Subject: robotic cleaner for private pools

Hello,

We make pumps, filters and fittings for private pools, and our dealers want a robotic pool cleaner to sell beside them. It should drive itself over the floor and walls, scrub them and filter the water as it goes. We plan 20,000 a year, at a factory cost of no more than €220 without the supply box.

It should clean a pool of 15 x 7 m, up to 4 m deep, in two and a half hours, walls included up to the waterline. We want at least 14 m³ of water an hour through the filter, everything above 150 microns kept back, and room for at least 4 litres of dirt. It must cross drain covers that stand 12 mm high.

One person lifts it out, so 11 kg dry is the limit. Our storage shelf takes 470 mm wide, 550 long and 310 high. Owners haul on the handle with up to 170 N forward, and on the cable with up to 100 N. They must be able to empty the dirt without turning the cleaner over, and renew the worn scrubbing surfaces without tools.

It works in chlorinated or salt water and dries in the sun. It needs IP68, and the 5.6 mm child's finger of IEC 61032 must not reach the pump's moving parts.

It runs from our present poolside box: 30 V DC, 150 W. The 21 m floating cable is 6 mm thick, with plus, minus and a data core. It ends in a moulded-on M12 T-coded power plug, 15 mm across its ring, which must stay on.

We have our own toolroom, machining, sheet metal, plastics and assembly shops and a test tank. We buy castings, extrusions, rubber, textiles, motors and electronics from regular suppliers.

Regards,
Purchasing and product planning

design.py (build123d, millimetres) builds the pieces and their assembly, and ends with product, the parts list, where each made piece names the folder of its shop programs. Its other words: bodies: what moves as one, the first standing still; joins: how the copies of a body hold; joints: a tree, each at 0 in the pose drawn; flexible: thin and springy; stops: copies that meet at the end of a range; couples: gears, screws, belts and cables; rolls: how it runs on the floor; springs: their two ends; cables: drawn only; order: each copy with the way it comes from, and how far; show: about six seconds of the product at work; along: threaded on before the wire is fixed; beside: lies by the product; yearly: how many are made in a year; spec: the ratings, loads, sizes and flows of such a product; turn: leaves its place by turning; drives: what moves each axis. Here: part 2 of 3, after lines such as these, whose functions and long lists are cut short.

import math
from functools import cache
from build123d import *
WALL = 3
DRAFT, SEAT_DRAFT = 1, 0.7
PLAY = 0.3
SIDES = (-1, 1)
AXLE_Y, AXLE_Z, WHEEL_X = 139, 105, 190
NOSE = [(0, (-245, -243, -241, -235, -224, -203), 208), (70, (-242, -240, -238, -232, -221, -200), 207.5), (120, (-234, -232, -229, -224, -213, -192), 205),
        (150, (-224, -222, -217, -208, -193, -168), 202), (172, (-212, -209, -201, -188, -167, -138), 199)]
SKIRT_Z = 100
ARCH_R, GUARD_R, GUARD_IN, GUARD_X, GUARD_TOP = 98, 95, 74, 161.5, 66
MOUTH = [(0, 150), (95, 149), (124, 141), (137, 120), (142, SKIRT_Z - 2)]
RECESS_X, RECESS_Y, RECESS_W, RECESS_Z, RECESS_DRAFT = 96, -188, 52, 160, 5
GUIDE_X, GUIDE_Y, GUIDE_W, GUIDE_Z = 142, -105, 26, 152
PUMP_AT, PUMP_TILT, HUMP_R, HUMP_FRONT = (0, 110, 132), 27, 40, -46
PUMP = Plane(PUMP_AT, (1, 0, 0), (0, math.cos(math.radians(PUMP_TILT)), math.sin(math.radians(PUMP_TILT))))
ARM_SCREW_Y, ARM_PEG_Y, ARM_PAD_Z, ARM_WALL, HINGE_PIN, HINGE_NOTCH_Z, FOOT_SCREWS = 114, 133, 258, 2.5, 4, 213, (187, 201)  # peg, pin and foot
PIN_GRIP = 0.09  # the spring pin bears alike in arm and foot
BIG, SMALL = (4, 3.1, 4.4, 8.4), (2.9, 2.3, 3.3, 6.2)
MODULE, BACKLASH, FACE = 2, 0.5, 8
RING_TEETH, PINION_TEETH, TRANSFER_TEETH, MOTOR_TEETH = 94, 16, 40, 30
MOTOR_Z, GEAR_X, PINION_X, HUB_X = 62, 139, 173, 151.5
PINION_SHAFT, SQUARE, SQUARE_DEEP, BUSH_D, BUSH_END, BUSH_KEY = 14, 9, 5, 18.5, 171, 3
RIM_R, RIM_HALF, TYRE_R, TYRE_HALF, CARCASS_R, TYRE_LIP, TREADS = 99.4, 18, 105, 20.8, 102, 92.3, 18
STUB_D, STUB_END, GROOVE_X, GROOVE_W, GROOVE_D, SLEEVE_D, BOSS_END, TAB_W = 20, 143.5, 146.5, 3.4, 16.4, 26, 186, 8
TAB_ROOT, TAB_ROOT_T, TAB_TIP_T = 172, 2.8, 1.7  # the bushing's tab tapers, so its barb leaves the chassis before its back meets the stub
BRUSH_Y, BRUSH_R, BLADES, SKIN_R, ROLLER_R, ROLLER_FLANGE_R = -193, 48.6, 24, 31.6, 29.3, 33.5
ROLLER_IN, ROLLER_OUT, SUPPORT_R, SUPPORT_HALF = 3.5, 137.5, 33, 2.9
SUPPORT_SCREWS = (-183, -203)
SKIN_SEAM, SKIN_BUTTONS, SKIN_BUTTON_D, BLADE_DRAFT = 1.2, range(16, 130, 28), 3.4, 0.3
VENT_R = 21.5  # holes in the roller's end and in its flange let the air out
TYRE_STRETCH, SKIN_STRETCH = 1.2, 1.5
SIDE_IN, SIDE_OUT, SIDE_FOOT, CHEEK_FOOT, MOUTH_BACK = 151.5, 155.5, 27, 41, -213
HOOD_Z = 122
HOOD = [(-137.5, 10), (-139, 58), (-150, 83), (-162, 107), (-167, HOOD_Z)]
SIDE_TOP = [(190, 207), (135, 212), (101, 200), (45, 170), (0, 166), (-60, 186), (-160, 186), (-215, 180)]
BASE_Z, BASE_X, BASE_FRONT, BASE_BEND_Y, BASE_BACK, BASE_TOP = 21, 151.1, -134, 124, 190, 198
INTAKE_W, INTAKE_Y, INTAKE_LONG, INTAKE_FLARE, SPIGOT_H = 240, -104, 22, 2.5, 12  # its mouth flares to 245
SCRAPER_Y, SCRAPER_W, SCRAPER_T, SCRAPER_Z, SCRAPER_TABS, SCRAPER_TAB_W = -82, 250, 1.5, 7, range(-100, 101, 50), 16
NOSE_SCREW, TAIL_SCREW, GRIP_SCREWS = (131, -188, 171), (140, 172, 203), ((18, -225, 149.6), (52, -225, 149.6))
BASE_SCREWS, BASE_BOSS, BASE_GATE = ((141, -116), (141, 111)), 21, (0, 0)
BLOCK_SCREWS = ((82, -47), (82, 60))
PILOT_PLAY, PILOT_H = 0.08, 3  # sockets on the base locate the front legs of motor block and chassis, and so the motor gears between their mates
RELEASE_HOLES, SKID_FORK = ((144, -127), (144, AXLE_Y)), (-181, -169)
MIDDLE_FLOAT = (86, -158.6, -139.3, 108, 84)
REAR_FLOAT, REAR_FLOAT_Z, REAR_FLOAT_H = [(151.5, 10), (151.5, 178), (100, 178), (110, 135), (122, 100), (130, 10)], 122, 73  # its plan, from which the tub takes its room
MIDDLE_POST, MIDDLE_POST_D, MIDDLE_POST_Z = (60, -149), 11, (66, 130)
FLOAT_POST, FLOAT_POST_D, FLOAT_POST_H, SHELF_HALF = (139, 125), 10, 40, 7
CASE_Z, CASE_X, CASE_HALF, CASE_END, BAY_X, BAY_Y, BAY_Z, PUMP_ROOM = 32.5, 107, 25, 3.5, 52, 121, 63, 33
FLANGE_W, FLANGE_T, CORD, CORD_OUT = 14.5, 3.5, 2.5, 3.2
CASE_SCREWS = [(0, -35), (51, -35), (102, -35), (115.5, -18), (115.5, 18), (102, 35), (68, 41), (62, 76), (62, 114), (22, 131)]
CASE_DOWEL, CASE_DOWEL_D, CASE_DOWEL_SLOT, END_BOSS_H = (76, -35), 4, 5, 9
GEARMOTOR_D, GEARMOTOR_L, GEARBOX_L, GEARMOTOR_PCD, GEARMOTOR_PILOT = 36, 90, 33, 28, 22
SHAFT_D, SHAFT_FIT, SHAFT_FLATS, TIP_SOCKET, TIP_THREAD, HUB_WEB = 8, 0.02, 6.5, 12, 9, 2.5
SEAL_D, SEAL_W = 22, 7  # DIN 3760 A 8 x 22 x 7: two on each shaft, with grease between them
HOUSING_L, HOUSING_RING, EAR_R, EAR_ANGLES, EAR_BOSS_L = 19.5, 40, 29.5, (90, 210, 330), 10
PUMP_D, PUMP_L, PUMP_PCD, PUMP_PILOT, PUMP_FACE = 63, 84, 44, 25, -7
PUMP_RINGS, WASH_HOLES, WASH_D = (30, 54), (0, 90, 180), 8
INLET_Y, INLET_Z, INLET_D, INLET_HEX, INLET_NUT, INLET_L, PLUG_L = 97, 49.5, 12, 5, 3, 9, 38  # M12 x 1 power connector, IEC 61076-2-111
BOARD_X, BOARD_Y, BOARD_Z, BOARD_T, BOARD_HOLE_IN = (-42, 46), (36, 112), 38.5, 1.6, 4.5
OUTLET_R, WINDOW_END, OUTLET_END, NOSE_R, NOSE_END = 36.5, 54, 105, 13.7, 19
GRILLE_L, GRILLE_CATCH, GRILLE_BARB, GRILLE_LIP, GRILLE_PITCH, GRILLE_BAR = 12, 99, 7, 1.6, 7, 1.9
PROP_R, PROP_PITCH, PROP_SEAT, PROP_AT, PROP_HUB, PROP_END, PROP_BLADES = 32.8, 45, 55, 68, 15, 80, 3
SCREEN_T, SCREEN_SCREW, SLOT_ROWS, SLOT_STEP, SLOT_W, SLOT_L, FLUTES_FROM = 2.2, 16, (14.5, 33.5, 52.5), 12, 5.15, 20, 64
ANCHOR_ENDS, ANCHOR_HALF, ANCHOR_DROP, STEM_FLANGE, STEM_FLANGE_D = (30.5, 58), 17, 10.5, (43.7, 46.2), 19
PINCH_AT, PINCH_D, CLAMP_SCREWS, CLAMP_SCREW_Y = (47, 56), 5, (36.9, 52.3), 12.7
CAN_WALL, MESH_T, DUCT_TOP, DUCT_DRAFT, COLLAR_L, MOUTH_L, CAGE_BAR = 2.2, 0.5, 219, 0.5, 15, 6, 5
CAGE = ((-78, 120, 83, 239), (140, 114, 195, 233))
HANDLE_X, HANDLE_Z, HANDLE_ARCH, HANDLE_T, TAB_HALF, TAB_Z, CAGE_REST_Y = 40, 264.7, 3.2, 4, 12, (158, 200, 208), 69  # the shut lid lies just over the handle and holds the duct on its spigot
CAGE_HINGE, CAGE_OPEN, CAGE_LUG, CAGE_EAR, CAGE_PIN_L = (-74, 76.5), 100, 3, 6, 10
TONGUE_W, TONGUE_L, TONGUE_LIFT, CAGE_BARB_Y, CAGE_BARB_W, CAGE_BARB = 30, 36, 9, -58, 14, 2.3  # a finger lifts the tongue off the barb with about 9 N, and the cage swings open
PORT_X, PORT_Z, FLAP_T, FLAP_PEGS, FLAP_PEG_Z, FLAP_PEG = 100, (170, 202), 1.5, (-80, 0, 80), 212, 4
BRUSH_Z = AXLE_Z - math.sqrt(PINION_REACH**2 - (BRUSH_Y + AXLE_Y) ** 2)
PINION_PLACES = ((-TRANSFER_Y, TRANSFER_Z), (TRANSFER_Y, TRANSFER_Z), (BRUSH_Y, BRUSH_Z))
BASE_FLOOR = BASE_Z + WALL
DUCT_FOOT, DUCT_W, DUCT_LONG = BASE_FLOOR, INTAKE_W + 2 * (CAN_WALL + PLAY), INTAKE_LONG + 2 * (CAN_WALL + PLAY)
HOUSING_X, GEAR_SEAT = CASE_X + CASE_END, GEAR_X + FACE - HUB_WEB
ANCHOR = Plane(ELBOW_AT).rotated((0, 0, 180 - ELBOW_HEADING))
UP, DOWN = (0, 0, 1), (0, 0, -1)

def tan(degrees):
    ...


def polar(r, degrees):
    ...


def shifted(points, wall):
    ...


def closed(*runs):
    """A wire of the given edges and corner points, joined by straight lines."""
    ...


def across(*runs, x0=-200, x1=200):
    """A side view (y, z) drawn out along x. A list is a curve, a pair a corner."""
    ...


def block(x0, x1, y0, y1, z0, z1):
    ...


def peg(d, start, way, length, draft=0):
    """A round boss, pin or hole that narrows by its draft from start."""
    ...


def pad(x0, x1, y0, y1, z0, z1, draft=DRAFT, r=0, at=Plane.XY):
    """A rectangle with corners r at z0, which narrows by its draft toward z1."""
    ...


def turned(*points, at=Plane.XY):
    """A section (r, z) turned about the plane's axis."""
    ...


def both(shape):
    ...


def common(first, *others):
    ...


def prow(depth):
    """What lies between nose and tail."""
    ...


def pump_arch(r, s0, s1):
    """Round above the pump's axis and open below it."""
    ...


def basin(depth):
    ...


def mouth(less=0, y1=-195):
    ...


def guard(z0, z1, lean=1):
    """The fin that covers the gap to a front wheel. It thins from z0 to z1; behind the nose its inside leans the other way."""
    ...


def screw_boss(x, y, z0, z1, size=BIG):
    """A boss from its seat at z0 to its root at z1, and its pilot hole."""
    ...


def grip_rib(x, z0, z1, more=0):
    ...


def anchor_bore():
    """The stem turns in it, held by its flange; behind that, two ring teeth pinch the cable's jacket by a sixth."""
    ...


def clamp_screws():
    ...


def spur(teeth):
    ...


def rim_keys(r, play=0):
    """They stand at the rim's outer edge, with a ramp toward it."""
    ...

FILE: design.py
def make_tyre():
    bore, edge = RIM_R - TYRE_STRETCH, TYRE_HALF - 3
    with BuildPart() as band:
        add(turned((100, -4.5), (TYRE_R + 2, -4), (TYRE_R + 2, 4), (100, 4.5)))
        with PolarLocations(99.6, TREADS):
            Cylinder(9.6, 7, rotation=(0, 90, 0), align=(Align.CENTER, Align.CENTER, Align.MIN))
        add(turned((0, -15), (TYRE_R - 0.45, -15), (TYRE_R - 0.3, -0.7), (TYRE_R, -0.3), (TYRE_R, 0.3), (TYRE_R - 0.3, 0.7), (TYRE_R - 0.45, 15), (0, 15)), mode=Mode.INTERSECT)  # with a seam round its middle
        with PolarLocations(TYRE_R - 0.7, TREADS):
            Cylinder(2.4, 2, rotation=(0, 90, 0), align=(Align.CENTER, Align.CENTER, Align.MIN), mode=Mode.SUBTRACT)
    rib = Rot(0, 0, 180) * turned((0, -18.4), (1.2, -18.4), (1.7, -17.6), (2.7, -2), (2.7, 2), (1.7, 17.6), (1.2, 18.4), (0, 18.4)) - block(-9, -1, -9, 9, -30, 30)
    dash = Rot(0, 0, 180) * turned((0, -2.5), (0.8, -2.5), (1.2, -1.7), (1.2, 1.7), (0.8, 2.5), (0, 2.5))
    with BuildPart() as tyre:
        with BuildSketch(Plane.XZ) as section:
            Polygon((bore, -TYRE_HALF), (CARCASS_R - 0.6, -TYRE_HALF), (CARCASS_R, 0), (CARCASS_R - 0.6, TYRE_HALF), (TYRE_LIP, TYRE_HALF), (TYRE_LIP, RIM_HALF), (bore, RIM_HALF), align=None)
            fillet([v for v in section.sketch_local.vertices() if abs(v.Y) > edge + 1 and v.X > RIM_R], 2)
        revolve(axis=Axis.Z)
        ribs = [place * rib for start in (7.5, 12.5) for place in PolarLocations(CARCASS_R - 0.7, TREADS, start)]
        dashes = [place * Pos(0, 0, s * 15.5) * dash for s in SIDES for place in PolarLocations(CARCASS_R - 0.8, TREADS)]
        add([band.part, *ribs, *dashes])
        add(rim_keys(bore, 0.1), mode=Mode.SUBTRACT)
    return tyre.part


def bushing_half(tab):
    """Half of a wheel's bushing, with its keys and its collar for the stub's groove. z is the robot's x"""
    bore = lambda x: STUB_D / 2 + PLAY / 2 + (x - BOSS_END - 2) * tan(0.5)
    r, start, barb, w = SLEEVE_D / 2, GROOVE_X + PLAY, SIDE_IN + 0.3, TAB_W / 2
    with BuildPart() as half:
        add(turned((GROOVE_D / 2 + PLAY, start), (r - 0.8, start), (r, start + 0.8), (r, BOSS_END), (r + 4, BOSS_END + 0.2), (r + 4, BOSS_END + 2), (bore(BOSS_END + 2), BOSS_END + 2), (bore(start + 2.8), start + 2.8), (GROOVE_D / 2 + PLAY, start + 2.8)))
        add([block(s * (r - 1), s * (r + 3), 0, 2, BOSS_END - 7, BOSS_END + 1) for s in SIDES])
        add(block(-30, 30, -30, 0, 100, 200), mode=Mode.SUBTRACT)
        dowels = [(s * (r - 1.3), 0, BOSS_END - 1) for s in SIDES]  # they hold the halves together on the stub
        if not tab:
            add([peg(1.6, at, (0, -1, 0), 2, 2) for at in dowels])
        else:
            add([peg(1.55, at, (0, 1, 0), 2.4, 2) for at in dowels], mode=Mode.SUBTRACT)
            add(common(turned((r - 1, barb - 4), (r + 1.2, barb - 0.6), (r + 1.2, barb), (r - 1, barb)), block(-w, w, 0, 20, 100, 200)))
            behind = across((0, 140), (20, 140), (20, barb - 4), (r - TAB_TIP_T, barb - 4), (r - TAB_TIP_T, barb), (r - TAB_ROOT_T, TAB_ROOT), (0, TAB_ROOT), x0=-w - 1.2, x1=w + 1.2)
            add([behind, *[block(s * w, s * (w + 1.2), 0, 20, 140, TAB_ROOT) for s in SIDES]], mode=Mode.SUBTRACT)
    return half.part


def make_upper_bushing():
    """Carries the robot's weight."""
    return bushing_half(False)


def make_lower_bushing():
    """Its tab locks the wheel in, and is pressed back with a rod through the base."""
    return bushing_half(True)


def make_pinion():
    """Drives a wheel from a transfer gear, or a brush from a wheel"""
    shoulder = HUB_X - PINION_X
    end = PINION_SHAFT / 2 + shoulder * tan(SEAT_DRAFT)
    with BuildPart() as pinion:
        add(spur(PINION_TEETH))
        add(turned((0, 0), (PINION_SHAFT / 2, 0), (end, shoulder + 0.4), (end - 0.4, shoulder), (0, shoulder)))
        add(pad(-SQUARE / 2, SQUARE / 2, -SQUARE / 2, SQUARE / 2, shoulder, shoulder - SQUARE_DEEP + 0.2, 0.5, 1))
        add(turned((0, FACE), (11, FACE), (10.9, 2.8), (4.6, 2.8), (4.3, shoulder + 2), (BIG[2] / 2, shoulder + 2), (BIG[2] / 2, shoulder - 9), (0, shoulder - 9)), mode=Mode.SUBTRACT)
    return pinion.part


def make_pinion_bush():
    r, bore, end = BUSH_D / 2, (PINION_SHAFT + PLAY) / 2, HUB_X + PLAY - BUSH_END
    taper = (end + 1) * tan(SEAT_DRAFT)
    with BuildPart() as bush:
        add(turned((bore + taper, end), (r + taper - 0.4, end), (r + taper, end + 1), (r, 0), (12, 0), (12, PINION_X - BUSH_END - PLAY), (bore + 0.5, PINION_X - BUSH_END - PLAY), (bore, 0.9)))
        add(pad(r - 1, 11.8, -BUSH_KEY / 2, BUSH_KEY / 2, 0, -5))  # keeps it from turning
    return bush.part


def hub_radius(below):
    return 8 + below * tan(SEAT_DRAFT)


def drive_hub(z):
    """The hub that takes a pinion's square and its screw, with its face at z."""
    socket = pad(-SQUARE / 2 - 0.05, SQUARE / 2 + 0.05, -SQUARE / 2 - 0.05, SQUARE / 2 + 0.05, z, z - SQUARE_DEEP, 0.5, 1)
    lead_in = pad(-SQUARE / 2 - 0.5, SQUARE / 2 + 0.5, -SQUARE / 2 - 0.5, SQUARE / 2 + 0.5, z, z - 1, 30, 1.5)
    return turned((0, z), (hub_radius(0), z), (hub_radius(SQUARE_DEEP + 2.5), z - SQUARE_DEEP - 2.5), (BIG[3] / 2, z - SQUARE_DEEP - 2.5), (BIG[3] / 2 - 0.1, z - 16), (0, z - 16)), socket.fuse(lead_in, peg(BIG[1], (0, 0, z), DOWN, 17))


def spoked_gear(teeth, hub):
    """A gear with a web in the middle of its rim."""
    inside = MODULE * (teeth / 2 - 1.25) - 2.6
    return spur(teeth) - [turned((hub, z0), (inside, z0), (inside - 0.1, z1), (hub + 0.1, z1)) for z0, z1 in ((0, 2.5), (FACE, FACE - 2.5))]


def make_transfer_gear():
    hub, socket = drive_hub(HUB_X - GEAR_X)
    with BuildPart() as gear:
        add([spoked_gear(TRANSFER_TEETH, BIG[3] / 2 - 0.2), hub])
        add(socket, mode=Mode.SUBTRACT)
    return gear.part


def tip_socket(z):
    """Takes the two flats of a motor's shaft, with their end at z, and the screw that holds it."""
    half = SHAFT_FLATS / 2 + 0.05
    flats = common(peg(SHAFT_D + 0.1, (0, 0, z), DOWN, TIP_SOCKET, -SEAT_DRAFT), pad(-half, half, -9, 9, z, z - TIP_SOCKET, -SEAT_DRAFT))
    return flats.fuse(peg(BIG[2], (0, 0, z), UP, HUB_WEB + 1))


def make_motor_gear():
    with BuildPart() as gear:
        add([spoked_gear(MOTOR_TEETH, 6.8), peg(14, (0, 0, FACE), DOWN, HUB_WEB + TIP_SOCKET, 0.5)])
        add(tip_socket(FACE - HUB_WEB), mode=Mode.SUBTRACT)
    return gear.part


def roller_radius(x):
    return ROLLER_R - (x - ROLLER_IN) * tan(0.5)


def skin_buttons():
    """A row of places on each side of the mat's seam. The buttons stand along x, so they lean toward the seam and hook the stretched mat."""
    return [Plane((*polar(roller_radius(x), s * 360 / BLADES), x), z_dir=(1, 0, 0)) for s in SIDES for x in SKIN_BUTTONS]


def make_roller():
    """Its open end runs on the support's spigot. z is the robot's x."""
    hub, socket = drive_hub(HUB_X)
    r0, r1 = ROLLER_R, roller_radius(ROLLER_OUT)
    with BuildPart() as roller:
        add(turned((r0 - 2.6, ROLLER_IN), (ROLLER_FLANGE_R, ROLLER_IN), (ROLLER_FLANGE_R, ROLLER_IN + 2.5), (roller_radius(ROLLER_IN + 2.5), ROLLER_IN + 2.5), (r1, ROLLER_OUT), (hub_radius(HUB_X - ROLLER_OUT), ROLLER_OUT),
                   (hub_radius(7), HUB_X - 7), (5.8, HUB_X - 7), (5.7, ROLLER_OUT - 2.6), (r1 - 2.6, ROLLER_OUT - 2.6)))
        add(hub)
        add(socket, mode=Mode.SUBTRACT)
        for place in skin_buttons():
            r, tip = SKIN_BUTTON_D / 2, SKIN_R + SKIN_STRETCH + 1.5 - math.hypot(place.origin.X, place.origin.Y)
            add(turned((0, -1), (r, -1), (r - 0.06, tip - 0.8), (r - 0.6, tip), (0, tip), at=place))
        with Locations((0, 0, ROLLER_OUT)), PolarLocations(VENT_R, 6):
            Cylinder(3.5, 8, mode=Mode.SUBTRACT)
        with Locations((0, 0, ROLLER_IN)), PolarLocations(ROLLER_FLANGE_R, BLADES, 180 / BLADES):
            Box(2.4, 3, 6, mode=Mode.SUBTRACT)
    return roller.part


def make_roller_flange():
    bore, hub = hub_radius(HUB_X - ROLLER_OUT) - 0.045, SIDE_IN - ROLLER_OUT - 0.7
    with BuildPart() as flange:
        add(turned((bore, 0), (ROLLER_FLANGE_R, 0), (ROLLER_FLANGE_R, 2.5), (10.4, 2.5), (10.2, hub), (bore - hub * tan(SEAT_DRAFT), hub)))  # pressed on the roller's hub, and trapped by the chassis
        with PolarLocations(VENT_R, 10):
            Cylinder(4.5, 8, mode=Mode.SUBTRACT)
        with PolarLocations(ROLLER_FLANGE_R, BLADES, 180 / BLADES):
            Box(2.4, 3, 6, mode=Mode.SUBTRACT)
    return flange.part


def button_holes():
    return [place * peg(SKIN_BUTTON_D - 0.3, (0, 0, -3), UP, 7) for place in skin_buttons()]


def make_brush_skin():
    """A bladed mat, wrapped round the roller and buttoned along its seam: the owner changes it in place."""
    x0, x1 = ROLLER_IN + 2.5, ROLLER_OUT
    middle, wires = (x0 + x1) / 2, []
    for x in (x0, middle, x1):  # moulded curled, not flat, with draft from its middle
        more = (middle - x0 - abs(x - middle)) * tan(BLADE_DRAFT)
        wires.append(closed((SKIN_R - 1.5, -0.95 - more, x), (BRUSH_R + 2, -0.4 - more, x), (BRUSH_R + 2, 0.4 + more, x), (SKIN_R - 1.5, 0.95 + more, x)))
    with BuildPart() as skin:
        add(turned((0, x0), (SKIN_R - 0.6, x0), (SKIN_R, middle), (SKIN_R - 0.6, x1), (0, x1)))
        with PolarLocations(0, BLADES, 180 / BLADES):
            add(Solid.make_loft(wires, ruled=True))
        add(turned((roller_radius(x0) - SKIN_STRETCH, x0), (SKIN_R + 1, x0), (BRUSH_R - 0.5, x0 + 2), (BRUSH_R, middle), (BRUSH_R - 0.5, x1 - 1), (SKIN_R + 1, x1), (roller_radius(x1) - SKIN_STRETCH, x1)), mode=Mode.INTERSECT)
        add([block(0, SKIN_R + 1, -SKIN_SEAM / 2, SKIN_SEAM / 2, 0, HUB_X), *button_holes()], mode=Mode.SUBTRACT)
    return skin.part


def make_brush_support():
    """x to the rear, y up, about the brush's axis."""
    top, spigot = HOOD_Z - BRUSH_Z, ROLLER_R - 2.6 - PLAY
    ends = [y - BRUSH_Y for y in SUPPORT_SCREWS]
    with BuildSketch() as outline:
        Circle(SUPPORT_R)
        Polygon(polar(SUPPORT_R, 165), polar(SUPPORT_R, 10), (max(ends) + 5, top), (min(ends) - 5, top), align=None)
    with BuildPart() as support:
        extrude(outline.sketch, SUPPORT_HALF, both=True)
        with BuildSketch(Plane.XY.offset(1.3), Plane.XY.offset(-1.3 - SUPPORT_HALF)):
            add(offset(outline.sketch, -2.4, mode=Mode.PRIVATE))
        extrude(amount=SUPPORT_HALF, mode=Mode.SUBTRACT)
        add(turned((spigot - 2.4, -13), (spigot - 0.8, -13), (spigot - 0.2, -12), (spigot, 0), (spigot - 0.2, 12), (spigot - 0.8, 13), (spigot - 2.4, 13), (spigot - 2.7, 0)))
        add([peg(BIG[3], (x, top, 0), (0, -1, 0), 13) for x in ends])
        add([peg(BIG[1], (x, top, 0), (0, -1, 0), 11) for x in ends], mode=Mode.SUBTRACT)
    return support.part


def base_line(depth):
    """The base's side view (y, z): flat, then round and up to the tail."""
    r = BASE_BACK - 2 - BASE_BEND_Y
    arc = [(BASE_BEND_Y + u, BASE_Z + r + v) for u, v in (polar(r - depth, a) for a in (-90, -68, -45, -23, -1))]
    return [arc, (BASE_BACK - depth, BASE_TOP + 4)]


def under_hood(depth):
    line = shifted(HOOD, -depth)
    line[-1] = (line[-1][0], HOOD_Z + depth)
    riser = MOUTH_BACK + depth + 1
    return across(line, (riser + 1, HOOD_Z + depth), (riser, MOUTH[0][1] - 0.4 - WALL + depth), (-270, MOUTH[0][1] - 0.4 - WALL + depth), (-270, line[0][1]))


def tower(x, y, depth):
    """A hollow post on the hood, through which a screw reaches the body."""
    return peg(12 + 2 * depth + 2, (x, y, HOOD_Z - 1 + depth), UP, NOSE_SCREW[2] - HOOD_Z - 1.6, 1.5)


def shelves():
    """Ledges on a side plate, for a tail screw and for a rear float: inner end, y, half width and top."""
    return [(TAIL_SCREW[0] - 8, TAIL_SCREW[1], 9, TAIL_SCREW[2]), (FLOAT_POST[0] - SHELF_HALF, FLOAT_POST[1], SHELF_HALF, REAR_FLOAT_Z)]


def under_shelves(rise):
    return [room for x, y, half, z in shelves() for room in both(block(x - 2, 200, y - half, y + half, 0, z - WALL + rise))]


def anchor_tower(depth):
    """A hollow post on the hood, which carries the cable's anchor"""
    start, end = ANCHOR_ENDS
    return pad(start + depth, end - depth, depth - ANCHOR_HALF, ANCHOR_HALF - depth, -ANCHOR_DROP - depth, -125, -SEAT_DRAFT, 3.4 - depth, ANCHOR)


def anchor_cradle():
    """Four cross ribs between four bosses."""
    (start, end), (inner, outer), between = ANCHOR_ENDS, STEM_FLANGE, CLAMP_SCREW_Y - BIG[3] / 2
    pockets = [(start + 2.4, inner - 3.2, between), (inner - PLAY, outer + PLAY, ANCHOR_HALF - 2.4), (outer + 2.7, end - 2.4, between)]
    cuts = [pad(u0, u1, -half, half, 0, -ANCHOR_DROP, SEAT_DRAFT) for u0, u1, half in pockets] + [peg(BIG[1], (*at, 0), DOWN, ANCHOR_DROP) for at in clamp_screws()]
    return ANCHOR * (pad(start, end, -ANCHOR_HALF, ANCHOR_HALF, -ANCHOR_DROP, 0, SEAT_DRAFT, 3.4) - [anchor_bore(), *cuts])


def side_bores():
    """The seats of two wheel bushings and three pinion bushes."""
    r, start = SLEEVE_D / 2 + 0.1, SIDE_IN - 0.5
    axles = [turned((0, start), (r, start), (r, BOSS_END - 0.8), (r + 0.8, BOSS_END), (0, BOSS_END), at=Plane.YZ.shift_origin((0, y, AXLE_Z))) for y in (-AXLE_Y, AXLE_Y)]
    return axles + [peg(BUSH_D - 0.09, (BUSH_END, *place), (-1, 0, 0), BUSH_END - start, SEAT_DRAFT) for place in PINION_PLACES]


def float_post(at, d, z0, z1):
    """A post for a float, and the hole that hollows it."""
    post = turned((0, z1), (d / 2 - 0.7, z1), (d / 2, z1 - 1), (d / 2 + (z1 - z0) * tan(0.5), z0), (0, z0))
    return Pos(*at) * post, peg(d - 3.4, (*at, z0 - 12), UP, z1 - z0 + 9.5, 0.5)


def make_chassis():
    z0, z1 = SIDE_FOOT, 215
    side = across((-240, CHEEK_FOOT), (-208, CHEEK_FOOT), (-196, z0 + 4), (-170, z0), *base_line(z0 - BASE_Z)[:1], (BASE_BACK - 3, SIDE_TOP[0][1]), *SIDE_TOP[1:], (-240, 170), x0=-SIDE_OUT, x1=SIDE_OUT)
    inside = prow(WALL + 0.5).fuse(block(-200, 200, MOUTH_BACK - 7.2, 0, 0, SKIRT_Z - 0.4), block(-200, 200, -100, 200, 0, 200))
    room = pad(-SIDE_IN, SIDE_IN, -300, 300, z0 - 1, z1, -0.5) - [under_hood(WALL), *under_shelves(0)]
    bay = common(pad(-SIDE_IN - 1.2, SIDE_IN + 1.2, -300, 300, z0 - 1, z1, 0.5), under_hood(0).fuse(*under_shelves(0)))
    lining = common(mouth(0.4, MOUTH_BACK + 3.2) - [mouth(0.4 + WALL), block(-200, 200, MOUTH_BACK + 2, 0, 0, HOOD_Z)], prow(0), block(-200, 200, NOSE[0][1][2] + 0.8, 0, SKIRT_Z - 1.5, 200))
    beside_mouth = common(pad(-SIDE_IN, SIDE_IN, -300, 300, z0 - 1, z1, -0.5), block(-200, 200, -300, MOUTH_BACK + 8, HOOD_Z + WALL, 200)) - mouth(0.4 + WALL / 2)
    fin = common(guard(SKIRT_Z - 0.4, CHEEK_FOOT), pad(150, 180, -300, MOUTH_BACK - 1.5, SKIRT_Z, CHEEK_FOOT, SEAT_DRAFT))
    with BuildPart() as chassis:
        add(common(side, inside) - room - bay - block(-SIDE_IN, SIDE_IN, -300, MOUTH_BACK, 0, 200) - beside_mouth)
        add([lining, *both(cheek_wall()), *both(fin)])
        bowl = (RECESS_X, RECESS_Y - RECESS_W / 2, RECESS_Y + RECESS_W / 2)
        ring = pad(-bowl[0] - 2.4, bowl[0] + 2.4, bowl[1] - 2.4, bowl[2] + 2.4, RECESS_Z - 0.4, 90, -0.5, RECESS_W / 2 + 0.4) - pad(-bowl[0], bowl[0], bowl[1], bowl[2], RECESS_Z, 89, 0.5, RECESS_W / 2 - 2)
        add([ring - under_hood(WALL / 2), *both(tower(*NOSE_SCREW[:2], 2.6)), anchor_tower(0) - under_hood(WALL / 2), anchor_cradle()])
        add([shelf for x, y, half, z in shelves() for shelf in both(pad(x, SIDE_OUT - 1, y - half, y + half, z - WALL, z, 0, 2))])
        for bx, by in BASE_SCREWS:
            add(both(screw_boss(bx, by, BASE_FLOOR, BASE_FLOOR + BASE_BOSS)[0].fuse(pad(bx, SIDE_OUT - 1, by - 1.3, by + 1.3, BASE_FLOOR + BASE_BOSS, BASE_FLOOR + 9, 0.5))))
            add(both(peg(BIG[1], (bx, by, BASE_FLOOR), UP, BASE_BOSS + 1)), mode=Mode.SUBTRACT)
        post, hollow = float_post(MIDDLE_POST, MIDDLE_POST_D, *MIDDLE_POST_Z)
        rear_post, rear_hollow = float_post(FLOAT_POST, FLOAT_POST_D, REAR_FLOAT_Z, REAR_FLOAT_Z + FLOAT_POST_H)
        add(both(post - under_hood(WALL / 2)) + both(rear_post))
        add([*both(hollow), *both(rear_hollow), anchor_tower(2.6)], mode=Mode.SUBTRACT)
        wall = SIDE_OUT - 1
        add([boss for y in (-AXLE_Y, AXLE_Y) for boss in both(peg(SLEEVE_D + 7, (wall, y, AXLE_Z), (1, 0, 0), BOSS_END - wall, 0.8))])
        add([boss for place in PINION_PLACES for boss in both(peg(BUSH_D + 6, (wall, *place), (1, 0, 0), BUSH_END - wall, 0.8))])
        add([rib for y in (-AXLE_Y, AXLE_Y) for a in (30, 90, 150) for rib in both(Pos(0, y, AXLE_Z) * Rot(a, 0, 0) * Solid.extrude(Face(closed((wall, 15, -1), (BOSS_END - 6, 15, -1), (wall, 42, -1))), (0, 0, 2)))])
        add([cut for bore in side_bores() for cut in both(bore)] + [cut for y in (-AXLE_Y, AXLE_Y) for cut in both(block(BOSS_END - 7.3, BOSS_END + 1, y - 18, y + 18, AXLE_Z - 2.1, AXLE_Z + 2.1))], mode=Mode.SUBTRACT)
        add([notch for y, z in PINION_PLACES for notch in both(block(BUSH_END - 5.3, BUSH_END + 1, y + 8, y + 14, z - BUSH_KEY / 2 - 0.1, z + BUSH_KEY / 2 + 0.1))], mode=Mode.SUBTRACT)
        add(both(tower(*NOSE_SCREW[:2], 0)) + [hole for x, y, z in (NOSE_SCREW, TAIL_SCREW, *GRIP_SCREWS) for hole in both(peg(BIG[2], (x, y, z + 1), DOWN, 6))], mode=Mode.SUBTRACT)
        add([seat for x, y, z in GRIP_SCREWS for seat in both(peg(BIG[3], (x, y, z), UP, 2).fuse(grip_rib(x, z, z + 2, PLAY)))], mode=Mode.SUBTRACT)
        add([peg(BIG[2], (0, y, HOOD_Z - 1), UP, 6) for y in SUPPORT_SCREWS] + both(peg(9, (60, RECESS_Y, HOOD_Z - 1), UP, 6)), mode=Mode.SUBTRACT)  # and two drains
    return chassis.part


def cheek_wall():
    """The nose's strip beside the brush, under the body's skirt."""
    outline = [(136, -228.5), (150, -223.5), (GUARD_X - 4.5, -220.5), (GUARD_X + 1, -220.5)]
    wires = [closed(*[(x, y + less, z) for x, y in outline], *[(x, y + 3.8 - less, z) for x, y in outline[::-1]]) for z, less in ((CHEEK_FOOT, 0.7), (SKIRT_Z - 0.4, 0))]
    return Solid.make_loft(wires, ruled=True) - mouth(0.4 + WALL)


def intake(out, z0, z1, draft=SEAT_DRAFT):
    """The intake's bore, grown by out at z0."""
    return pad(-INTAKE_W / 2 - out, INTAKE_W / 2 + out, INTAKE_Y - INTAKE_LONG / 2 - out, INTAKE_Y + INTAKE_LONG / 2 + out, z0, z1, draft, 2.5 + out)


def pilot_socket(x, y):
    """Close on its leg along y, free along x."""
    r, z = BIG[3] / 2 + PILOT_PLAY, BASE_FLOOR
    with BuildPart() as socket:
        with BuildSketch(Plane.XY.offset(z)), Locations((x, y)):
            SlotOverall(2 * (r + PLAY + 2.2), 2 * (r + 2.2))
            SlotOverall(2 * (r + PLAY), 2 * r, mode=Mode.SUBTRACT)
        extrude(amount=PILOT_H)
        chamfer(socket.faces().sort_by(Axis.Z)[-1].inner_wires()[0].edges(), 0.8)
    return socket.part


def make_base():
    """The black underside, with the intake"""
    def dish(depth, half):
        arc, top = base_line(depth)
        return across((BASE_FRONT - depth, arc[0][1]), arc, top, (BASE_FRONT - depth, top[1]), x0=-half, x1=half)

    lead_in = BASE_FLOOR + SPIGOT_H - 2.5
    with BuildPart() as base:
        add(dish(0, BASE_X) - dish(WALL, BASE_X + 1) - block(-200, 200, 0, 300, BASE_TOP, 300))
        add(both(pad(BASE_X - 2.4, BASE_X, BASE_FRONT + 4, BASE_BEND_Y, BASE_FLOOR - 1, BASE_FLOOR + 8, 0.5)))
        x0, x1, root = SIDE_IN - 2.4, SIDE_OUT + 2.8, BASE_FRONT + 12
        skid = across((root, BASE_FLOOR), (-206, BASE_FLOOR), (-208, BASE_Z), (-204, BASE_Z - 4), (-196, BASE_Z - 4), (-184, BASE_Z), (root, BASE_Z), x0=SIDE_IN + PLAY, x1=x1)
        fork = [pad(x0, SIDE_IN - 0.2, *SKID_FORK, BASE_FLOOR, 34, 0.5), pad(SIDE_OUT + PLAY, x1, *SKID_FORK, BASE_FLOOR, 34, 0.5), pad(x0 + 1, x1 - 1, SKID_FORK[1] - 2.5, SKID_FORK[1] - 0.5, BASE_FLOOR, SIDE_FOOT - PLAY, 0.5)]
        add(both(skid.fuse(block(x0, x1, SKID_FORK[0], root, BASE_Z, BASE_FLOOR), *fork)))  # skids beside the brush; a knock on them goes through their forks into the side plates
        add([intake(CAN_WALL, BASE_FLOOR, lead_in), intake(CAN_WALL - (lead_in - BASE_FLOOR) * tan(SEAT_DRAFT), lead_in, BASE_FLOOR + SPIGOT_H, 20)])  # the canister's duct goes over this spigot
        add([pad(-BASE_X + 20, BASE_X - 20, y - 1, y + 1, BASE_Z + 1, BASE_Z - 4) for y in (-25, 25, 90)])
        add(peg(13, (*BASE_GATE, BASE_Z), DOWN, 4, 5))
        add(peg(7, (*BASE_GATE, BASE_FLOOR), DOWN, 4, 5), mode=Mode.SUBTRACT)
        add([socket for x, y in (BASE_SCREWS[0], BLOCK_SCREWS[0]) for socket in both(pilot_socket(x, y))])
        add([intake(0, BASE_Z + INTAKE_FLARE, BASE_FLOOR + SPIGOT_H), intake(INTAKE_FLARE, BASE_Z, BASE_Z + INTAKE_FLARE, 45)], mode=Mode.SUBTRACT)
        add([block(x - SCRAPER_TAB_W / 2 - 0.1, x + SCRAPER_TAB_W / 2 + 0.1, SCRAPER_Y, SCRAPER_Y + SCRAPER_T, BASE_Z, BASE_FLOOR) for x in SCRAPER_TABS], mode=Mode.SUBTRACT)
        add([hole for at in RELEASE_HOLES for hole in both(peg(7, (*at, 0), UP, 40))], mode=Mode.SUBTRACT)
        add([hole for x, y in BASE_SCREWS + BLOCK_SCREWS for hole in both(peg(BIG[2], (x, y, BASE_Z - 1), UP, WALL + 1))], mode=Mode.SUBTRACT)
        add(both(peg(11, (*TAIL_SCREW[:2], 0), UP, 100)) + [peg(10, (x, 108, 0), UP, 40) for x in (-110, -80, 80, 110)], mode=Mode.SUBTRACT)  # for the driver, and drains
        add(outlet_notch(), mode=Mode.SUBTRACT)
    return base.part

def scraper_outline():
    """x and z of the blade, with its barbed tabs."""
    half = SCRAPER_TAB_W / 2
    tab = [(half, BASE_Z), (half, BASE_FLOOR), (half + 0.9, BASE_FLOOR), (half - 1.5, BASE_FLOOR + 6)]
    tabs = [(x + s * u, z) for x in SCRAPER_TABS[::-1] for s in (1, -1) for u, z in tab[::s]]
    return [(-SCRAPER_W / 2, SCRAPER_Z), (SCRAPER_W / 2, SCRAPER_Z), (SCRAPER_W / 2, BASE_Z), *tabs, (-SCRAPER_W / 2, BASE_Z)]


def make_scraper():
    """A rubber blade behind the intake: it guides the dirt in, and folds over drain covers and steps"""
    with BuildPart() as scraper:
        with BuildSketch():
            Polygon(*scraper_outline(), align=None)
        extrude(amount=SCRAPER_T)
    return scraper.part


def outlet_notch():
    r = OUTLET_R + 1
    section = closed(Edge.make_three_point_arc(polar(r, 2), (0, r), polar(r, 178)), (-r - 2, -70), (r + 2, -70))
    return Solid.extrude(PUMP.offset(50) * Face(section), PUMP.z_dir * 90)


def make_middle_float():
    """Tight on its two posts"""
    half, y0, y1, z, high = MIDDLE_FLOAT
    with BuildPart() as foam:
        add(pad(-half, half, y0, y1, z, z + high, 1.5, 6))
        add(both(peg(MIDDLE_POST_D - 0.2, (*MIDDLE_POST, z), UP, high, 0.5)), mode=Mode.SUBTRACT)
    return foam.part


def make_left_float():
    """Fills the room between tub and side plate, tight on its post"""
    x, y, half, _ = shelves()[0]
    with BuildPart() as foam:
        with BuildSketch(Plane.XY.offset(REAR_FLOAT_Z)):
            Polygon(*REAR_FLOAT, align=None)
        extrude(amount=REAR_FLOAT_H, taper=DRAFT)
        add([basin(WALL + 1), pad(x - 1, 200, y - half - 1, 200, REAR_FLOAT_Z, REAR_FLOAT_Z + REAR_FLOAT_H, -DRAFT)], mode=Mode.SUBTRACT)
        add(peg(FLOAT_POST_D, (*FLOAT_POST, REAR_FLOAT_Z), UP, FLOAT_POST_H + 2, 0.5), mode=Mode.SUBTRACT)
    return foam.part


def make_right_float():
    return mirror(make_left_float(), Plane.YZ)


# The sealed motor block and the pump
def case_outline(out):
    """The T-shaped opening of the case, grown by out."""
    with BuildSketch() as outline:
        Rectangle(2 * (CASE_X + out), 2 * (CASE_HALF + out))
        Rectangle(2 * (BAY_X + out), BAY_Y + out, align=(Align.CENTER, Align.MIN))
        fillet([v for v in outline.vertices() if abs(v.X) > CASE_X or v.Y > BAY_Y], 1.5 + out)
        fillet([v for v in outline.vertices() if abs(abs(v.X) - BAY_X - out) + abs(v.Y - CASE_HALF - out) < 0.01], max(12 - out, 2))
    return outline.sketch


@cache
def case_room(depth):
    z0, half, end = CASE_Z - 1 + (depth > 0), CASE_HALF + depth, CASE_X + 1.3 + depth * (CASE_END - 1.3) / WALL
    r = half - 0.5
    arch = closed((-end, half, z0), Edge.make_three_point_arc((-end, r, MOTOR_Z), (-end, 0, MOTOR_Z + r - 3), (-end, -r, MOTOR_Z)), (-end, -half, z0))
    bay = pad(-BAY_X - depth, BAY_X + depth, 0, BAY_Y + depth, z0, BAY_Z + depth, DRAFT, 1.5 + depth)
    ends = across((-half + 0.3, z0), (BAY_Y + depth - 0.3, z0), (BAY_Y + depth - 3, 180), (-half + 3, 180))
    r = PUMP_ROOM + depth
    section = closed(Edge.make_three_point_arc(polar(r, -1), (0, -r), polar(r, 181)), (-r - 3, 140), (r + 3, 140))
    stem = common(Solid.extrude(PUMP.offset(-200) * Face(section), PUMP.z_dir * (200 + PUMP_FACE + depth * CASE_END / WALL)), ends)
    barrel = Solid.extrude(Face(arch), (2 * end, 0, 0))
    return (barrel if depth else common(barrel, pad(-end + 0.2, end - 0.2, -99, 99, z0, 99, SEAT_DRAFT))).fuse(bay, stem)


def case_screws():
    return sorted({(s * x, y) for x, y in CASE_SCREWS for s in SIDES})


def bolt_circle(pcd):
    return [polar(pcd / 2, a) for a in (45, 135, 225, 315)]


def motor_lands():
    """Two ribs on each end wall, on which a gear motor's face bears beside its screws."""
    y = GEARMOTOR_PCD / 2 - 1.5
    return [land for s in SIDES for land in both(block(CASE_X, CASE_X + 2, s * (y - 0.7), s * (y + 0.7), MOTOR_Z - 13, MOTOR_Z + 19.5))]


def ear_places():
    """y and z of the screws that hold a seal housing."""
    return [(y, MOTOR_Z + z) for y, z in (polar(EAR_R, a) for a in EAR_ANGLES)]


def ear_bosses():
    """They stand out from tabs on the end wall, so their holes are blind."""
    tabs = [pad(CASE_X + 0.6, HOUSING_X + 2, y - 5.2, y + 5.2, CASE_Z + 1, z + 5, 0.5) - block(HOUSING_X, 200, -99, 99, 0, 200) for y, z in ear_places()]
    return [part for shape in tabs + [peg(BIG[3], (HOUSING_X, y, z), (1, 0, 0), EAR_BOSS_L, 0.5) for y, z in ear_places()] for part in both(shape)]


def flange_boss(x, y):
    """Those at the ends are low and run into the wall, under the seal housing."""
    if abs(x) < CASE_X:
        return peg(BIG[3], (x, y, CASE_Z), UP, 12, 0.5)
    r = BIG[3] / 2 - 0.6
    return peg(2 * r, (x, y, CASE_Z), UP, END_BOSS_H).fuse(block(math.copysign(HOUSING_X - 1, x), x, y - r, y + r, CASE_Z, CASE_Z + END_BOSS_H))


@cache
@cache
def case_blank():
    """The motor case as it leaves the mould."""
    with BuildPart() as case:
        add(case_room(WALL))
        with BuildSketch(Plane.XY.offset(CASE_Z)):
            add(case_outline(FLANGE_W))
        extrude(amount=FLANGE_T)
        add([flange_boss(x, y) for x, y in case_screws()] + ear_bosses())
        add(case_room(0), mode=Mode.SUBTRACT)
        add(motor_lands())
        add([peg(BIG[1], (x, y, CASE_Z), UP, 12 if abs(x) < CASE_X else END_BOSS_H) for x, y in case_screws()] + [peg(CASE_DOWEL_D + 0.1, (*CASE_DOWEL, CASE_Z), UP, FLANGE_T)], mode=Mode.SUBTRACT)
        with BuildSketch(Plane.XY.offset(CASE_Z)), Locations((-CASE_DOWEL[0], CASE_DOWEL[1])):  # the second dowel sits in a slot, since case and cover shrink unequally
            SlotOverall(CASE_DOWEL_SLOT, CASE_DOWEL_D + 0.1)
        extrude(amount=FLANGE_T, mode=Mode.SUBTRACT)
        add(both(peg(GEARMOTOR_PILOT + 0.1, (CASE_X - 1, 0, MOTOR_Z), (1, 0, 0), 6)) + [hole for y, z in bolt_circle(GEARMOTOR_PCD) for hole in both(peg(3.3, (CASE_X - 1, y, MOTOR_Z + z), (1, 0, 0), 6))], mode=Mode.SUBTRACT)
        add([hole for y, z in ear_places() for hole in both(peg(BIG[1], (HOUSING_X, y, z), (1, 0, 0), EAR_BOSS_L))], mode=Mode.SUBTRACT)
        add(peg(INLET_D + 0.3, (-BAY_X + 2, INLET_Y, INLET_Z), (-1, 0, 0), 7), mode=Mode.SUBTRACT)  # for the supply socket
    return case.part


WASHES = [(*polar(PUMP_PCD / 2, a), WASH_D) for a in WASH_HOLES]  # through them the pool's water cools the pump motor's face, between its two O-rings
PUMP_HOLES = [(0, 0, PUMP_PILOT)] + [(x, y, 4.5) for x, y in bolt_circle(PUMP_PCD)] + WASHES


def make_motor_case():
    with BuildPart() as case:
        add(case_blank())
        add([PUMP * peg(d, (x, y, PUMP_FACE - 1), UP, CASE_END + 2) for x, y, d in PUMP_HOLES], mode=Mode.SUBTRACT)  # drilled after moulding
    return case.part


def ring_groove(d, z, way=1):
    """The groove for an O-ring of d x 2 in a face at z: squeezed by a fifth, filled to three quarters."""
    return [(d / 2 - 0.3, z), (d / 2 - 0.3, z + way * 1.6), (d / 2 + 2.3, z + way * 1.6), (d / 2 + 2.3, z)]


def make_seal_housing():
    """A cap over the gear motor's screws, which so stay dry. Its own screws lie outside its O-ring."""
    r, seat, rim, hollow, roof = SEAL_D / 2, HOUSING_L - 0.5 - 2 * SEAL_W, HOUSING_RING / 2 + 4.3, HOUSING_RING / 2 - 2.1, 3.3
    pilot, top = GEARMOTOR_PILOT / 2, EAR_BOSS_L + WALL
    with BuildPart() as ear:
        with BuildSketch(Plane.XY.offset(EAR_BOSS_L)):
            with Locations((EAR_R, 0)):
                Circle(4.4)
                Rectangle(EAR_R - rim + 1, 8.8, align=(Align.MAX, Align.CENTER))
                Circle(BIG[2] / 2, mode=Mode.SUBTRACT)
        extrude(amount=WALL)
        riser = turned((rim - 2.8, 2), (rim, 2), (rim + 0.15, top), (rim - 2.6, top))
        add([common(riser, pad(0, 40, -4.5, 4.5, 2, top, 0.5)), pad(r + 1, rim - 2, -1.2, 1.2, roof + 1, top, 0.5)])
    with BuildPart() as housing:
        add(turned((r - 1.6, -0.8), (pilot - 0.3, -0.8), (pilot, -0.5), (pilot, roof), (hollow - 0.1, roof), (hollow, 0), *ring_groove(HOUSING_RING, 0), (rim, 0), (rim, 2), (rim - 0.1, roof + 2.4),
                   (r + 2.7, roof + 2.4), (r + 2.5, HOUSING_L), (r + 0.3, HOUSING_L), (r, HOUSING_L - 0.5), (r - 0.14, seat), (r - 1.5, seat)))
        with PolarLocations(0, len(EAR_ANGLES), EAR_ANGLES[0]):
            add(ear.part)
        add([peg(7.6, (x, y, -1), UP, roof + 1, 0.5) for x, y in bolt_circle(GEARMOTOR_PCD)], mode=Mode.SUBTRACT)
    return housing.part


def board_holes():
    return [(x, y) for x in (BOARD_X[0] + BOARD_HOLE_IN, BOARD_X[1] - BOARD_HOLE_IN) for y in (BOARD_Y[0] + BOARD_HOLE_IN, BOARD_Y[1] - BOARD_HOLE_IN)]


def make_case_cover():
    z0 = CASE_Z - FLANGE_T
    with BuildPart() as cover:
        with BuildSketch(Plane.XY.offset(z0)):
            add(case_outline(FLANGE_W))
            for x, y in BLOCK_SCREWS:
                with Locations((x - (9 if y > 0 else 0), y + (5 if y < 0 else 0)), (-x + (9 if y > 0 else 0), y + (5 if y < 0 else 0))):
                    Rectangle(*((18, BIG[3] - 1) if y > 0 else (BIG[3] - 1, 10)))
        extrude(amount=FLANGE_T)
        with BuildSketch(Plane.XY.offset(CASE_Z)):  # the O-ring's groove: squeezed by a fifth, filled to three quarters
            add(case_outline(CORD_OUT + 1.65))
            add(case_outline(CORD_OUT - 1.65), mode=Mode.SUBTRACT)
        extrude(amount=-0.8 * CORD, mode=Mode.SUBTRACT)
        with BuildSketch(Plane.XY.offset(z0)):  # a rib backs the groove
            add(case_outline(CORD_OUT + 1.2))
            add(case_outline(CORD_OUT - 1.8), mode=Mode.SUBTRACT)
        extrude(amount=-WALL)
        add(both(turned((0, 0), (CASE_DOWEL_D / 2, 0), (CASE_DOWEL_D / 2, 2.2), (CASE_DOWEL_D / 2 - 0.6, 3), (0, 3), at=Plane((*CASE_DOWEL, CASE_Z)))))
        add([leg for x, y in BLOCK_SCREWS for leg in both(peg(BIG[3], (x, y, BASE_FLOOR), UP, 11))] + [peg(SMALL[3], (x, y, CASE_Z - 1), UP, BOARD_Z - CASE_Z + 1, 1) for x, y in board_holes()])
        add([pad(-BAY_X, BAY_X, y - 1, y + 1, z0 + 1, z0 - 4) for y in (35, 65, 95)] + [pad(-CASE_X + 8, CASE_X - 8, y - 1, y + 1, z0 + 1, z0 - 4) for y in (-12, 12)])
        add([hole for x, y in BLOCK_SCREWS for hole in both(peg(BIG[1], (x, y, BASE_FLOOR), UP, 11))] + [peg(SMALL[1], (x, y, BOARD_Z), DOWN, 7.2) for x, y in board_holes()], mode=Mode.SUBTRACT)
        add([peg(BIG[2], (x, y, z0), UP, FLANGE_T) for x, y in case_screws()], mode=Mode.SUBTRACT)
    return cover.part


def make_case_ring():
    """A round O-ring, as it lies in its groove."""
    path = case_outline(CORD_OUT).face().outer_wire().moved(Pos(0, 0, CASE_Z - 0.3 * CORD))
    with BuildPart() as ring:
        with BuildSketch(Plane(path @ 0, z_dir=path % 0)):
            Circle(CORD / 2)
        sweep(path=path)
    return ring.part


def make_board():
    with BuildPart() as board:
        with BuildSketch():
            with Locations((sum(BOARD_X) / 2, sum(BOARD_Y) / 2)):
                Rectangle(BOARD_X[1] - BOARD_X[0], BOARD_Y[1] - BOARD_Y[0])
            with Locations(*board_holes()):
                Circle(1.6, mode=Mode.SUBTRACT)
        extrude(amount=BOARD_T)
    return board.part


def outlet_bore(s):
    return OUTLET_R - 3.3 + s * tan(0.5) + max(s - OUTLET_END + GRILLE_L, 0) * tan(0.5)


def outlet_window():
    return pad(-50, 50, 0.8, WINDOW_END - 0.8, 0, 40, -DRAFT, at=Plane.XZ)


def catch_windows():
    return block(-GRILLE_BARB / 2 - 0.4, GRILLE_BARB / 2 + 0.4, -50, 50, GRILLE_CATCH - 4.3, GRILLE_CATCH + PLAY)


def make_outlet():
    """Seal housing, trough and propeller tube in one, about the pump's axis; -y is up."""
    face, top, root = PUMP_FACE + CASE_END, SCREEN_T - HUMP_R, NOSE_R - 1.7
    with BuildPart() as outlet:
        add(turned((SHAFT_D / 2 + 0.8, NOSE_END), (SHAFT_D / 2 + 0.8, NOSE_END - 2.5), (SEAL_D / 2, NOSE_END - 2.5), (SEAL_D / 2, face - 0.8), (SEAL_D / 2 + 0.5, face - 1.3), (PUMP_PILOT / 2 - 0.05, face - 1.3), (PUMP_PILOT / 2 - 0.05, face),
                   *ring_groove(PUMP_RINGS[0], face), (OUTLET_R, face), (OUTLET_R, OUTLET_END),
                   (outlet_bore(OUTLET_END) + 0.5, OUTLET_END), *[(outlet_bore(s), s) for s in (OUTLET_END - 0.8, OUTLET_END - GRILLE_L, 0)], (NOSE_R, 0), (NOSE_R - 0.3, NOSE_END)))
        add([outlet_window() - peg(2 * NOSE_R + 2, (0, 0, -1), UP, 30), catch_windows()], mode=Mode.SUBTRACT)
        add([peg(SMALL[3] + 0.6, (0, -root, SCREEN_SCREW), (0, -1, 0), -top - root, SEAT_DRAFT), pad(-1.2, 1.2, -1, SCREEN_SCREW, root, OUTLET_R - 3, SEAT_DRAFT, at=Plane.XZ), pad(-4.6, 4.6, -1, 1, root, OUTLET_R - 2, at=Plane.XZ)])
        add([peg(SMALL[1] + 0.1, (0, top, SCREEN_SCREW), (0, 1, 0), 22, SEAT_DRAFT)] + [peg(d, (x, y, face), UP, CASE_END) for x, y, d in PUMP_HOLES[1:]], mode=Mode.SUBTRACT)
    return outlet.part


def make_grille():
    """Its slots stop the 5.6 child's finger of IEC 61032. Its ring gives at the two barbs."""
    s0, s1, half = OUTLET_END - GRILLE_L, OUTLET_END + GRILLE_LIP, GRILLE_BARB / 2
    r0, r1, barb = outlet_bore(s0) - 0.1, outlet_bore(OUTLET_END) - 0.1, outlet_bore(GRILLE_CATCH) + 0.8
    at_barbs, bar = block(-half, half, -50, 50, s0, s1), GRILLE_BAR / 2
    with BuildPart() as grille:
        add([pad(-40, 40, k * GRILLE_PITCH - bar, k * GRILLE_PITCH + bar, s1, s0, 0.5) for k in range(-4, 5)] + [pad(x - bar, x + bar, -40, 40, s1, s0, 0.5) for x in (-11, 11)])
        add(peg(2 * r0 - 2, (0, 0, s0), UP, s1 - s0), mode=Mode.INTERSECT)
        add(turned((r0 - 1.8, s0), (r0 - 0.5, s0), (r0, s0 + 1), (r1, OUTLET_END), (OUTLET_R, OUTLET_END), (OUTLET_R, s1), (r0 - 2.1, s1)))
        add(common(turned((r0 - 1, GRILLE_CATCH - 4), (barb, GRILLE_CATCH - 0.6), (barb, GRILLE_CATCH), (r0 - 1, GRILLE_CATCH)), at_barbs))
        add(common(turned((r0, GRILLE_CATCH), (50, GRILLE_CATCH), (50, s1), (r0 - 0.1, s1)), at_barbs), mode=Mode.SUBTRACT)
    return grille.part


def blade(above, below, more=0):
    """What lies between two heights over the middle of a blade."""
    wires = []
    for r, half in ((5.5, 4.6), (14, 11), (23, 17.5), (PROP_R + 1 + more, 22)):
        rise = (half + more) * PROP_PITCH / (2 * math.pi * r)
        thick = math.hypot(1, PROP_PITCH / (2 * math.pi * r))
        wires.append(closed(*[(r, way * (half + more), PROP_AT - way * rise + z * (thick if abs(z) < 5 else 1)) for way, z in ((-1, below), (1, below), (1, above), (-1, above))]))
    return Solid.make_loft(wires)


def make_propeller():
    """Left-handed, so that it turns the way that tightens its screw."""
    with BuildPart() as propeller:
        with PolarLocations(0, PROP_BLADES):
            add(blade(1, -1))
        add(peg(2 * PROP_R, (0, 0, 0), UP, 100), mode=Mode.INTERSECT)
        add(turned((0, PROP_SEAT - TIP_SOCKET), (PROP_HUB / 2 - 0.4, PROP_SEAT - TIP_SOCKET), (PROP_HUB / 2, PROP_AT), (PROP_HUB / 2 - 0.3, PROP_END), (0, PROP_END)))
        add([tip_socket(PROP_SEAT), peg(10, (0, 0, PROP_END), DOWN, PROP_END - PROP_SEAT - HUB_WEB, SEAT_DRAFT)], mode=Mode.SUBTRACT)
    return propeller.part


def screen_slots():
    """Six-sided slots; those on top are drawn upward, those at the sides sideways."""
    slots = []
    for row, s in enumerate(SLOT_ROWS):
        for k in range(-7, 8):
            angle = SLOT_STEP * (k + 0.5 * (row == 1))
            if abs(angle) > 86 or angle == row == 0:
                continue
            sideways, half = abs(angle) > 45, math.degrees(SLOT_W / 2 / HUMP_R)
            way = Vector(math.copysign(1, angle), 0, 0) if sideways else Vector(0, -1, 0)
            corners = [Vector(*polar(HUMP_R - 0.5, angle - 90 + a * half), s + b * SLOT_L / 2) for a, b in ((0, -1), (1, -0.68), (1, 0.68), (0, 1), (-1, 0.68), (-1, -0.68))]
            level = corners[0].dot(way) - 7
            slot = Solid.extrude(Face(closed(*[p - way * (p.dot(way) - level) for p in corners])), way * 14)
            toward = math.copysign(1, angle) * (-1 if sideways else 1)
            slots.append(slot - Rot(0, 0, angle - 90 + toward * SLOT_STEP / 2) * block(0, 60, -0.8 * toward, 20 * toward, 0, 80) if 30 < abs(angle) < 60 else slot)
    return slots


def make_screen():
    """About the pump's axis; -y is up."""
    with BuildPart() as screen:
        add(PUMP.to_local_coords(common(pump_arch(HUMP_R, 0.4, 120) - pump_arch(HUMP_R - SCREEN_T, 0, 121), basin(-PLAY))))
        with Locations((0, 0, FLUTES_FROM)), PolarLocations(HUMP_R * math.cos(math.radians(SLOT_STEP / 2)) + 0.03, 11, -90 - 5 * SLOT_STEP, 11 * SLOT_STEP):  # flats on its plain end
            Box(2, 12, 60, align=(Align.MIN, Align.CENTER, Align.MIN), mode=Mode.SUBTRACT)
        add(screen_slots() + [peg(SMALL[2], (0, -HUMP_R - 1, SCREEN_SCREW), (0, 1, 0), 5), peg(7, (0, -HUMP_R - 1, SCREEN_SCREW), (0, 1, 0), 1.6)], mode=Mode.SUBTRACT)
    return screen.part


def duct(depth):
    x, y = DUCT_W / 2 + depth, DUCT_LONG / 2 + depth
    return pad(-x, x, INTAKE_Y - y, INTAKE_Y + y, DUCT_FOOT, DUCT_TOP + depth, DUCT_DRAFT, 2.5 + depth)


def duct_face(s):
    """The duct's front (-1) or back (1), with y up along it from the foot."""
    return Plane((0, INTAKE_Y + s * (DUCT_LONG / 2 + CAN_WALL), DUCT_FOOT), (-s, 0, 0), (0, s, tan(DUCT_DRAFT)))


def guide_tab():
    """A V that finds the tub's channel from 10 aside."""
    low, knee, top = TAB_Z
    side = [(1.5, low), (TAB_HALF, knee), (TAB_HALF, top), (TAB_HALF - CAN_WALL, top), (TAB_HALF - CAN_WALL, knee + 0.3), (0.3, low + 4.5)]
    x0, x1 = DUCT_W / 2 - 1, GUIDE_X - 2.5
    with BuildPart() as tab:
        with BuildSketch(Plane.YZ.offset(x0)):
            Polygon(*[(GUIDE_Y + s * y, z) for s in (1, -1) for y, z in side[::s]], align=None)
        extrude(amount=x1 - x0, taper=0.7)
    return tab.part


def tongue_window():
    return block(-CAGE_BARB_W / 2 - 1, CAGE_BARB_W / 2 + 1, CAGE_BARB_Y - 7, CAGE_BARB_Y, CAGE[0][3], CAGE[0][3] + PLAY + CAN_WALL + 1)


def tongue_line(above):
    """The side view of the catch: it runs out from the collar, and its end turns up for a finger."""
    y, z = CAGE[0][0], CAGE[0][3] + PLAY + above
    return [(y - 1, z), (y + TONGUE_L - TONGUE_LIFT - 0.4 * above, z + 0.3), (y + TONGUE_L - 0.7 * above, z + TONGUE_LIFT - 0.3 * above)]


def make_inlet_housing():
    y1, half, foot, top = CAGE[0]
    y0, ear, (hy, hz), roof = y1 - COLLAR_L, half - CAGE_LUG - PLAY - CAGE_EAR, CAGE_HINGE, top + PLAY + CAN_WALL
    with BuildPart() as housing:
        out = CAN_WALL + PLAY
        collar = across((y0, foot - out - 0.1), (y1, foot - out + 0.1), (y1, roof), (y0 + 0.3, roof - 0.25), (y0, DUCT_TOP), x0=-half - out, x1=half + out)
        add([duct(CAN_WALL), collar - pad(-half - 0.1, half + 0.1, foot - 0.1, top + 0.1, -y0 - CAN_WALL, -y1, -SEAT_DRAFT, at=Plane.XZ)])
        with BuildSketch(Plane.XZ.offset(-y1)):
            with BuildLine():
                Polyline((-HANDLE_X, HANDLE_Z), (-HANDLE_X - 14, roof - 1), (HANDLE_X + 14, roof - 1), (HANDLE_X, HANDLE_Z))
                ThreePointArc((HANDLE_X, HANDLE_Z), (0, HANDLE_Z + HANDLE_ARCH), (-HANDLE_X, HANDLE_Z))
            make_face()
            with Locations((0, roof + 9.5)):
                SlotOverall(2 * HANDLE_X - 4, 17, mode=Mode.SUBTRACT)
        extrude(amount=HANDLE_T)
        add(across(*tongue_line(0), *tongue_line(CAN_WALL)[::-1], x0=-TONGUE_W / 2, x1=TONGUE_W / 2) - tongue_window())
        web = across((y0 + 2, foot - 1), (y1, foot - 1), (hy, hz + 4), (hy, hz - 4), (y0 + 2, hz - 9), x0=ear, x1=ear + CAN_WALL)
        add(both(guide_tab()) + both(web.fuse(peg(9, (ear, hy, hz), (1, 0, 0), CAGE_EAR, 0.5))))
        stud = turned((0, 0), (FLAP_PEG / 2, 0), (FLAP_PEG / 2, FLAP_T + 0.1), (FLAP_PEG / 2 + 0.25, FLAP_T + 0.5), (FLAP_PEG / 2 - 0.4, 4), (0, 4))
        add([duct_face(1) * (Pos(x, FLAP_PEG_Z - DUCT_FOOT) * stud) for x in FLAP_PEGS])
        add([duct(0), block(-PORT_X, PORT_X, INTAKE_Y, y1, *PORT_Z), *both(peg(HINGE_PIN - PIN_GRIP, (ear, hy, hz), (1, 0, 0), CAGE_EAR))], mode=Mode.SUBTRACT)
    return housing.part


def make_inlet_flap():
    low, high = PORT_Z[0] - 5 - DUCT_FOOT, FLAP_PEG_Z + 6 - DUCT_FOOT
    with BuildPart() as flap:
        with BuildSketch():
            with Locations((0, (low + high) / 2)):
                RectangleRounded(2 * PORT_X + 10, high - low, 3)
            with Locations(*[(x, FLAP_PEG_Z - DUCT_FOOT) for x in FLAP_PEGS]):
                Circle(FLAP_PEG / 2 - 0.25, mode=Mode.SUBTRACT)  # stretched over the pegs
        extrude(amount=FLAP_T)
    return flap.part


def cage_corners(depth, y):
    """The cage's section at y: top, right side, floor and left side lie between corners in turn."""
    (y0, *front), (y1, *back) = CAGE
    half, foot, top = (a + (b - a) * (y - y0) / (y1 - y0) for a, b in zip(front, back))
    x, low, high = half - depth, foot + depth * math.hypot(1, (back[1] - front[1]) / (y1 - y0)), top - depth
    return [Vector(x, y, high), Vector(-x, y, high), Vector(-x, y, low), Vector(x, y, low)]


def cage_room(depth):
    y0, y1 = CAGE[0][0], CAGE[1][0] - depth
    mouth = [Vector(p.X + math.copysign(0.1, p.X) * (depth > 0), y0 - MOUTH_L, p.Z + (0.1 if k < 2 else -0.1) * (depth > 0)) for k, p in enumerate(cage_corners(depth, y0))]
    return Solid.make_loft([closed(*mouth), closed(*cage_corners(depth, y0)), closed(*cage_corners(depth, y1))], ruled=True)


def cage_lug():
    """Turns on a pin in the housing's ear. Its heel meets the collar when the cage is open."""
    (y0, half, foot, _), (hy, hz) = CAGE[0], CAGE_HINGE
    ledge = foot - PLAY - CAN_WALL - hz
    heel = [tuple(Vector(hy, hz) + Vector(p).rotate(Axis.Z, CAGE_OPEN))[:2] for p in ((0, ledge), (-9, ledge), (-9, ledge - 3), (0, -4))]
    neck = [(y0 + PLAY, hz), (hy + 4, hz - 2), (y0 + 16, cage_corners(1, y0 + 16)[3].Z), (y0 + PLAY, foot + 1.3)]
    x0, x1 = half - CAGE_LUG, half - 0.45
    return peg(9, (x0, hy, hz), (1, 0, 0), x1 - x0).fuse(across(*heel, x0=x0, x1=x1), across(*neck, x0=x0, x1=x1)) - [peg(HINGE_PIN + 0.4, (x0, hy, hz), (1, 0, 0), CAGE_LUG), pad(0, x0, -99, 0, foot + 12, hz - 12, -0.6)]
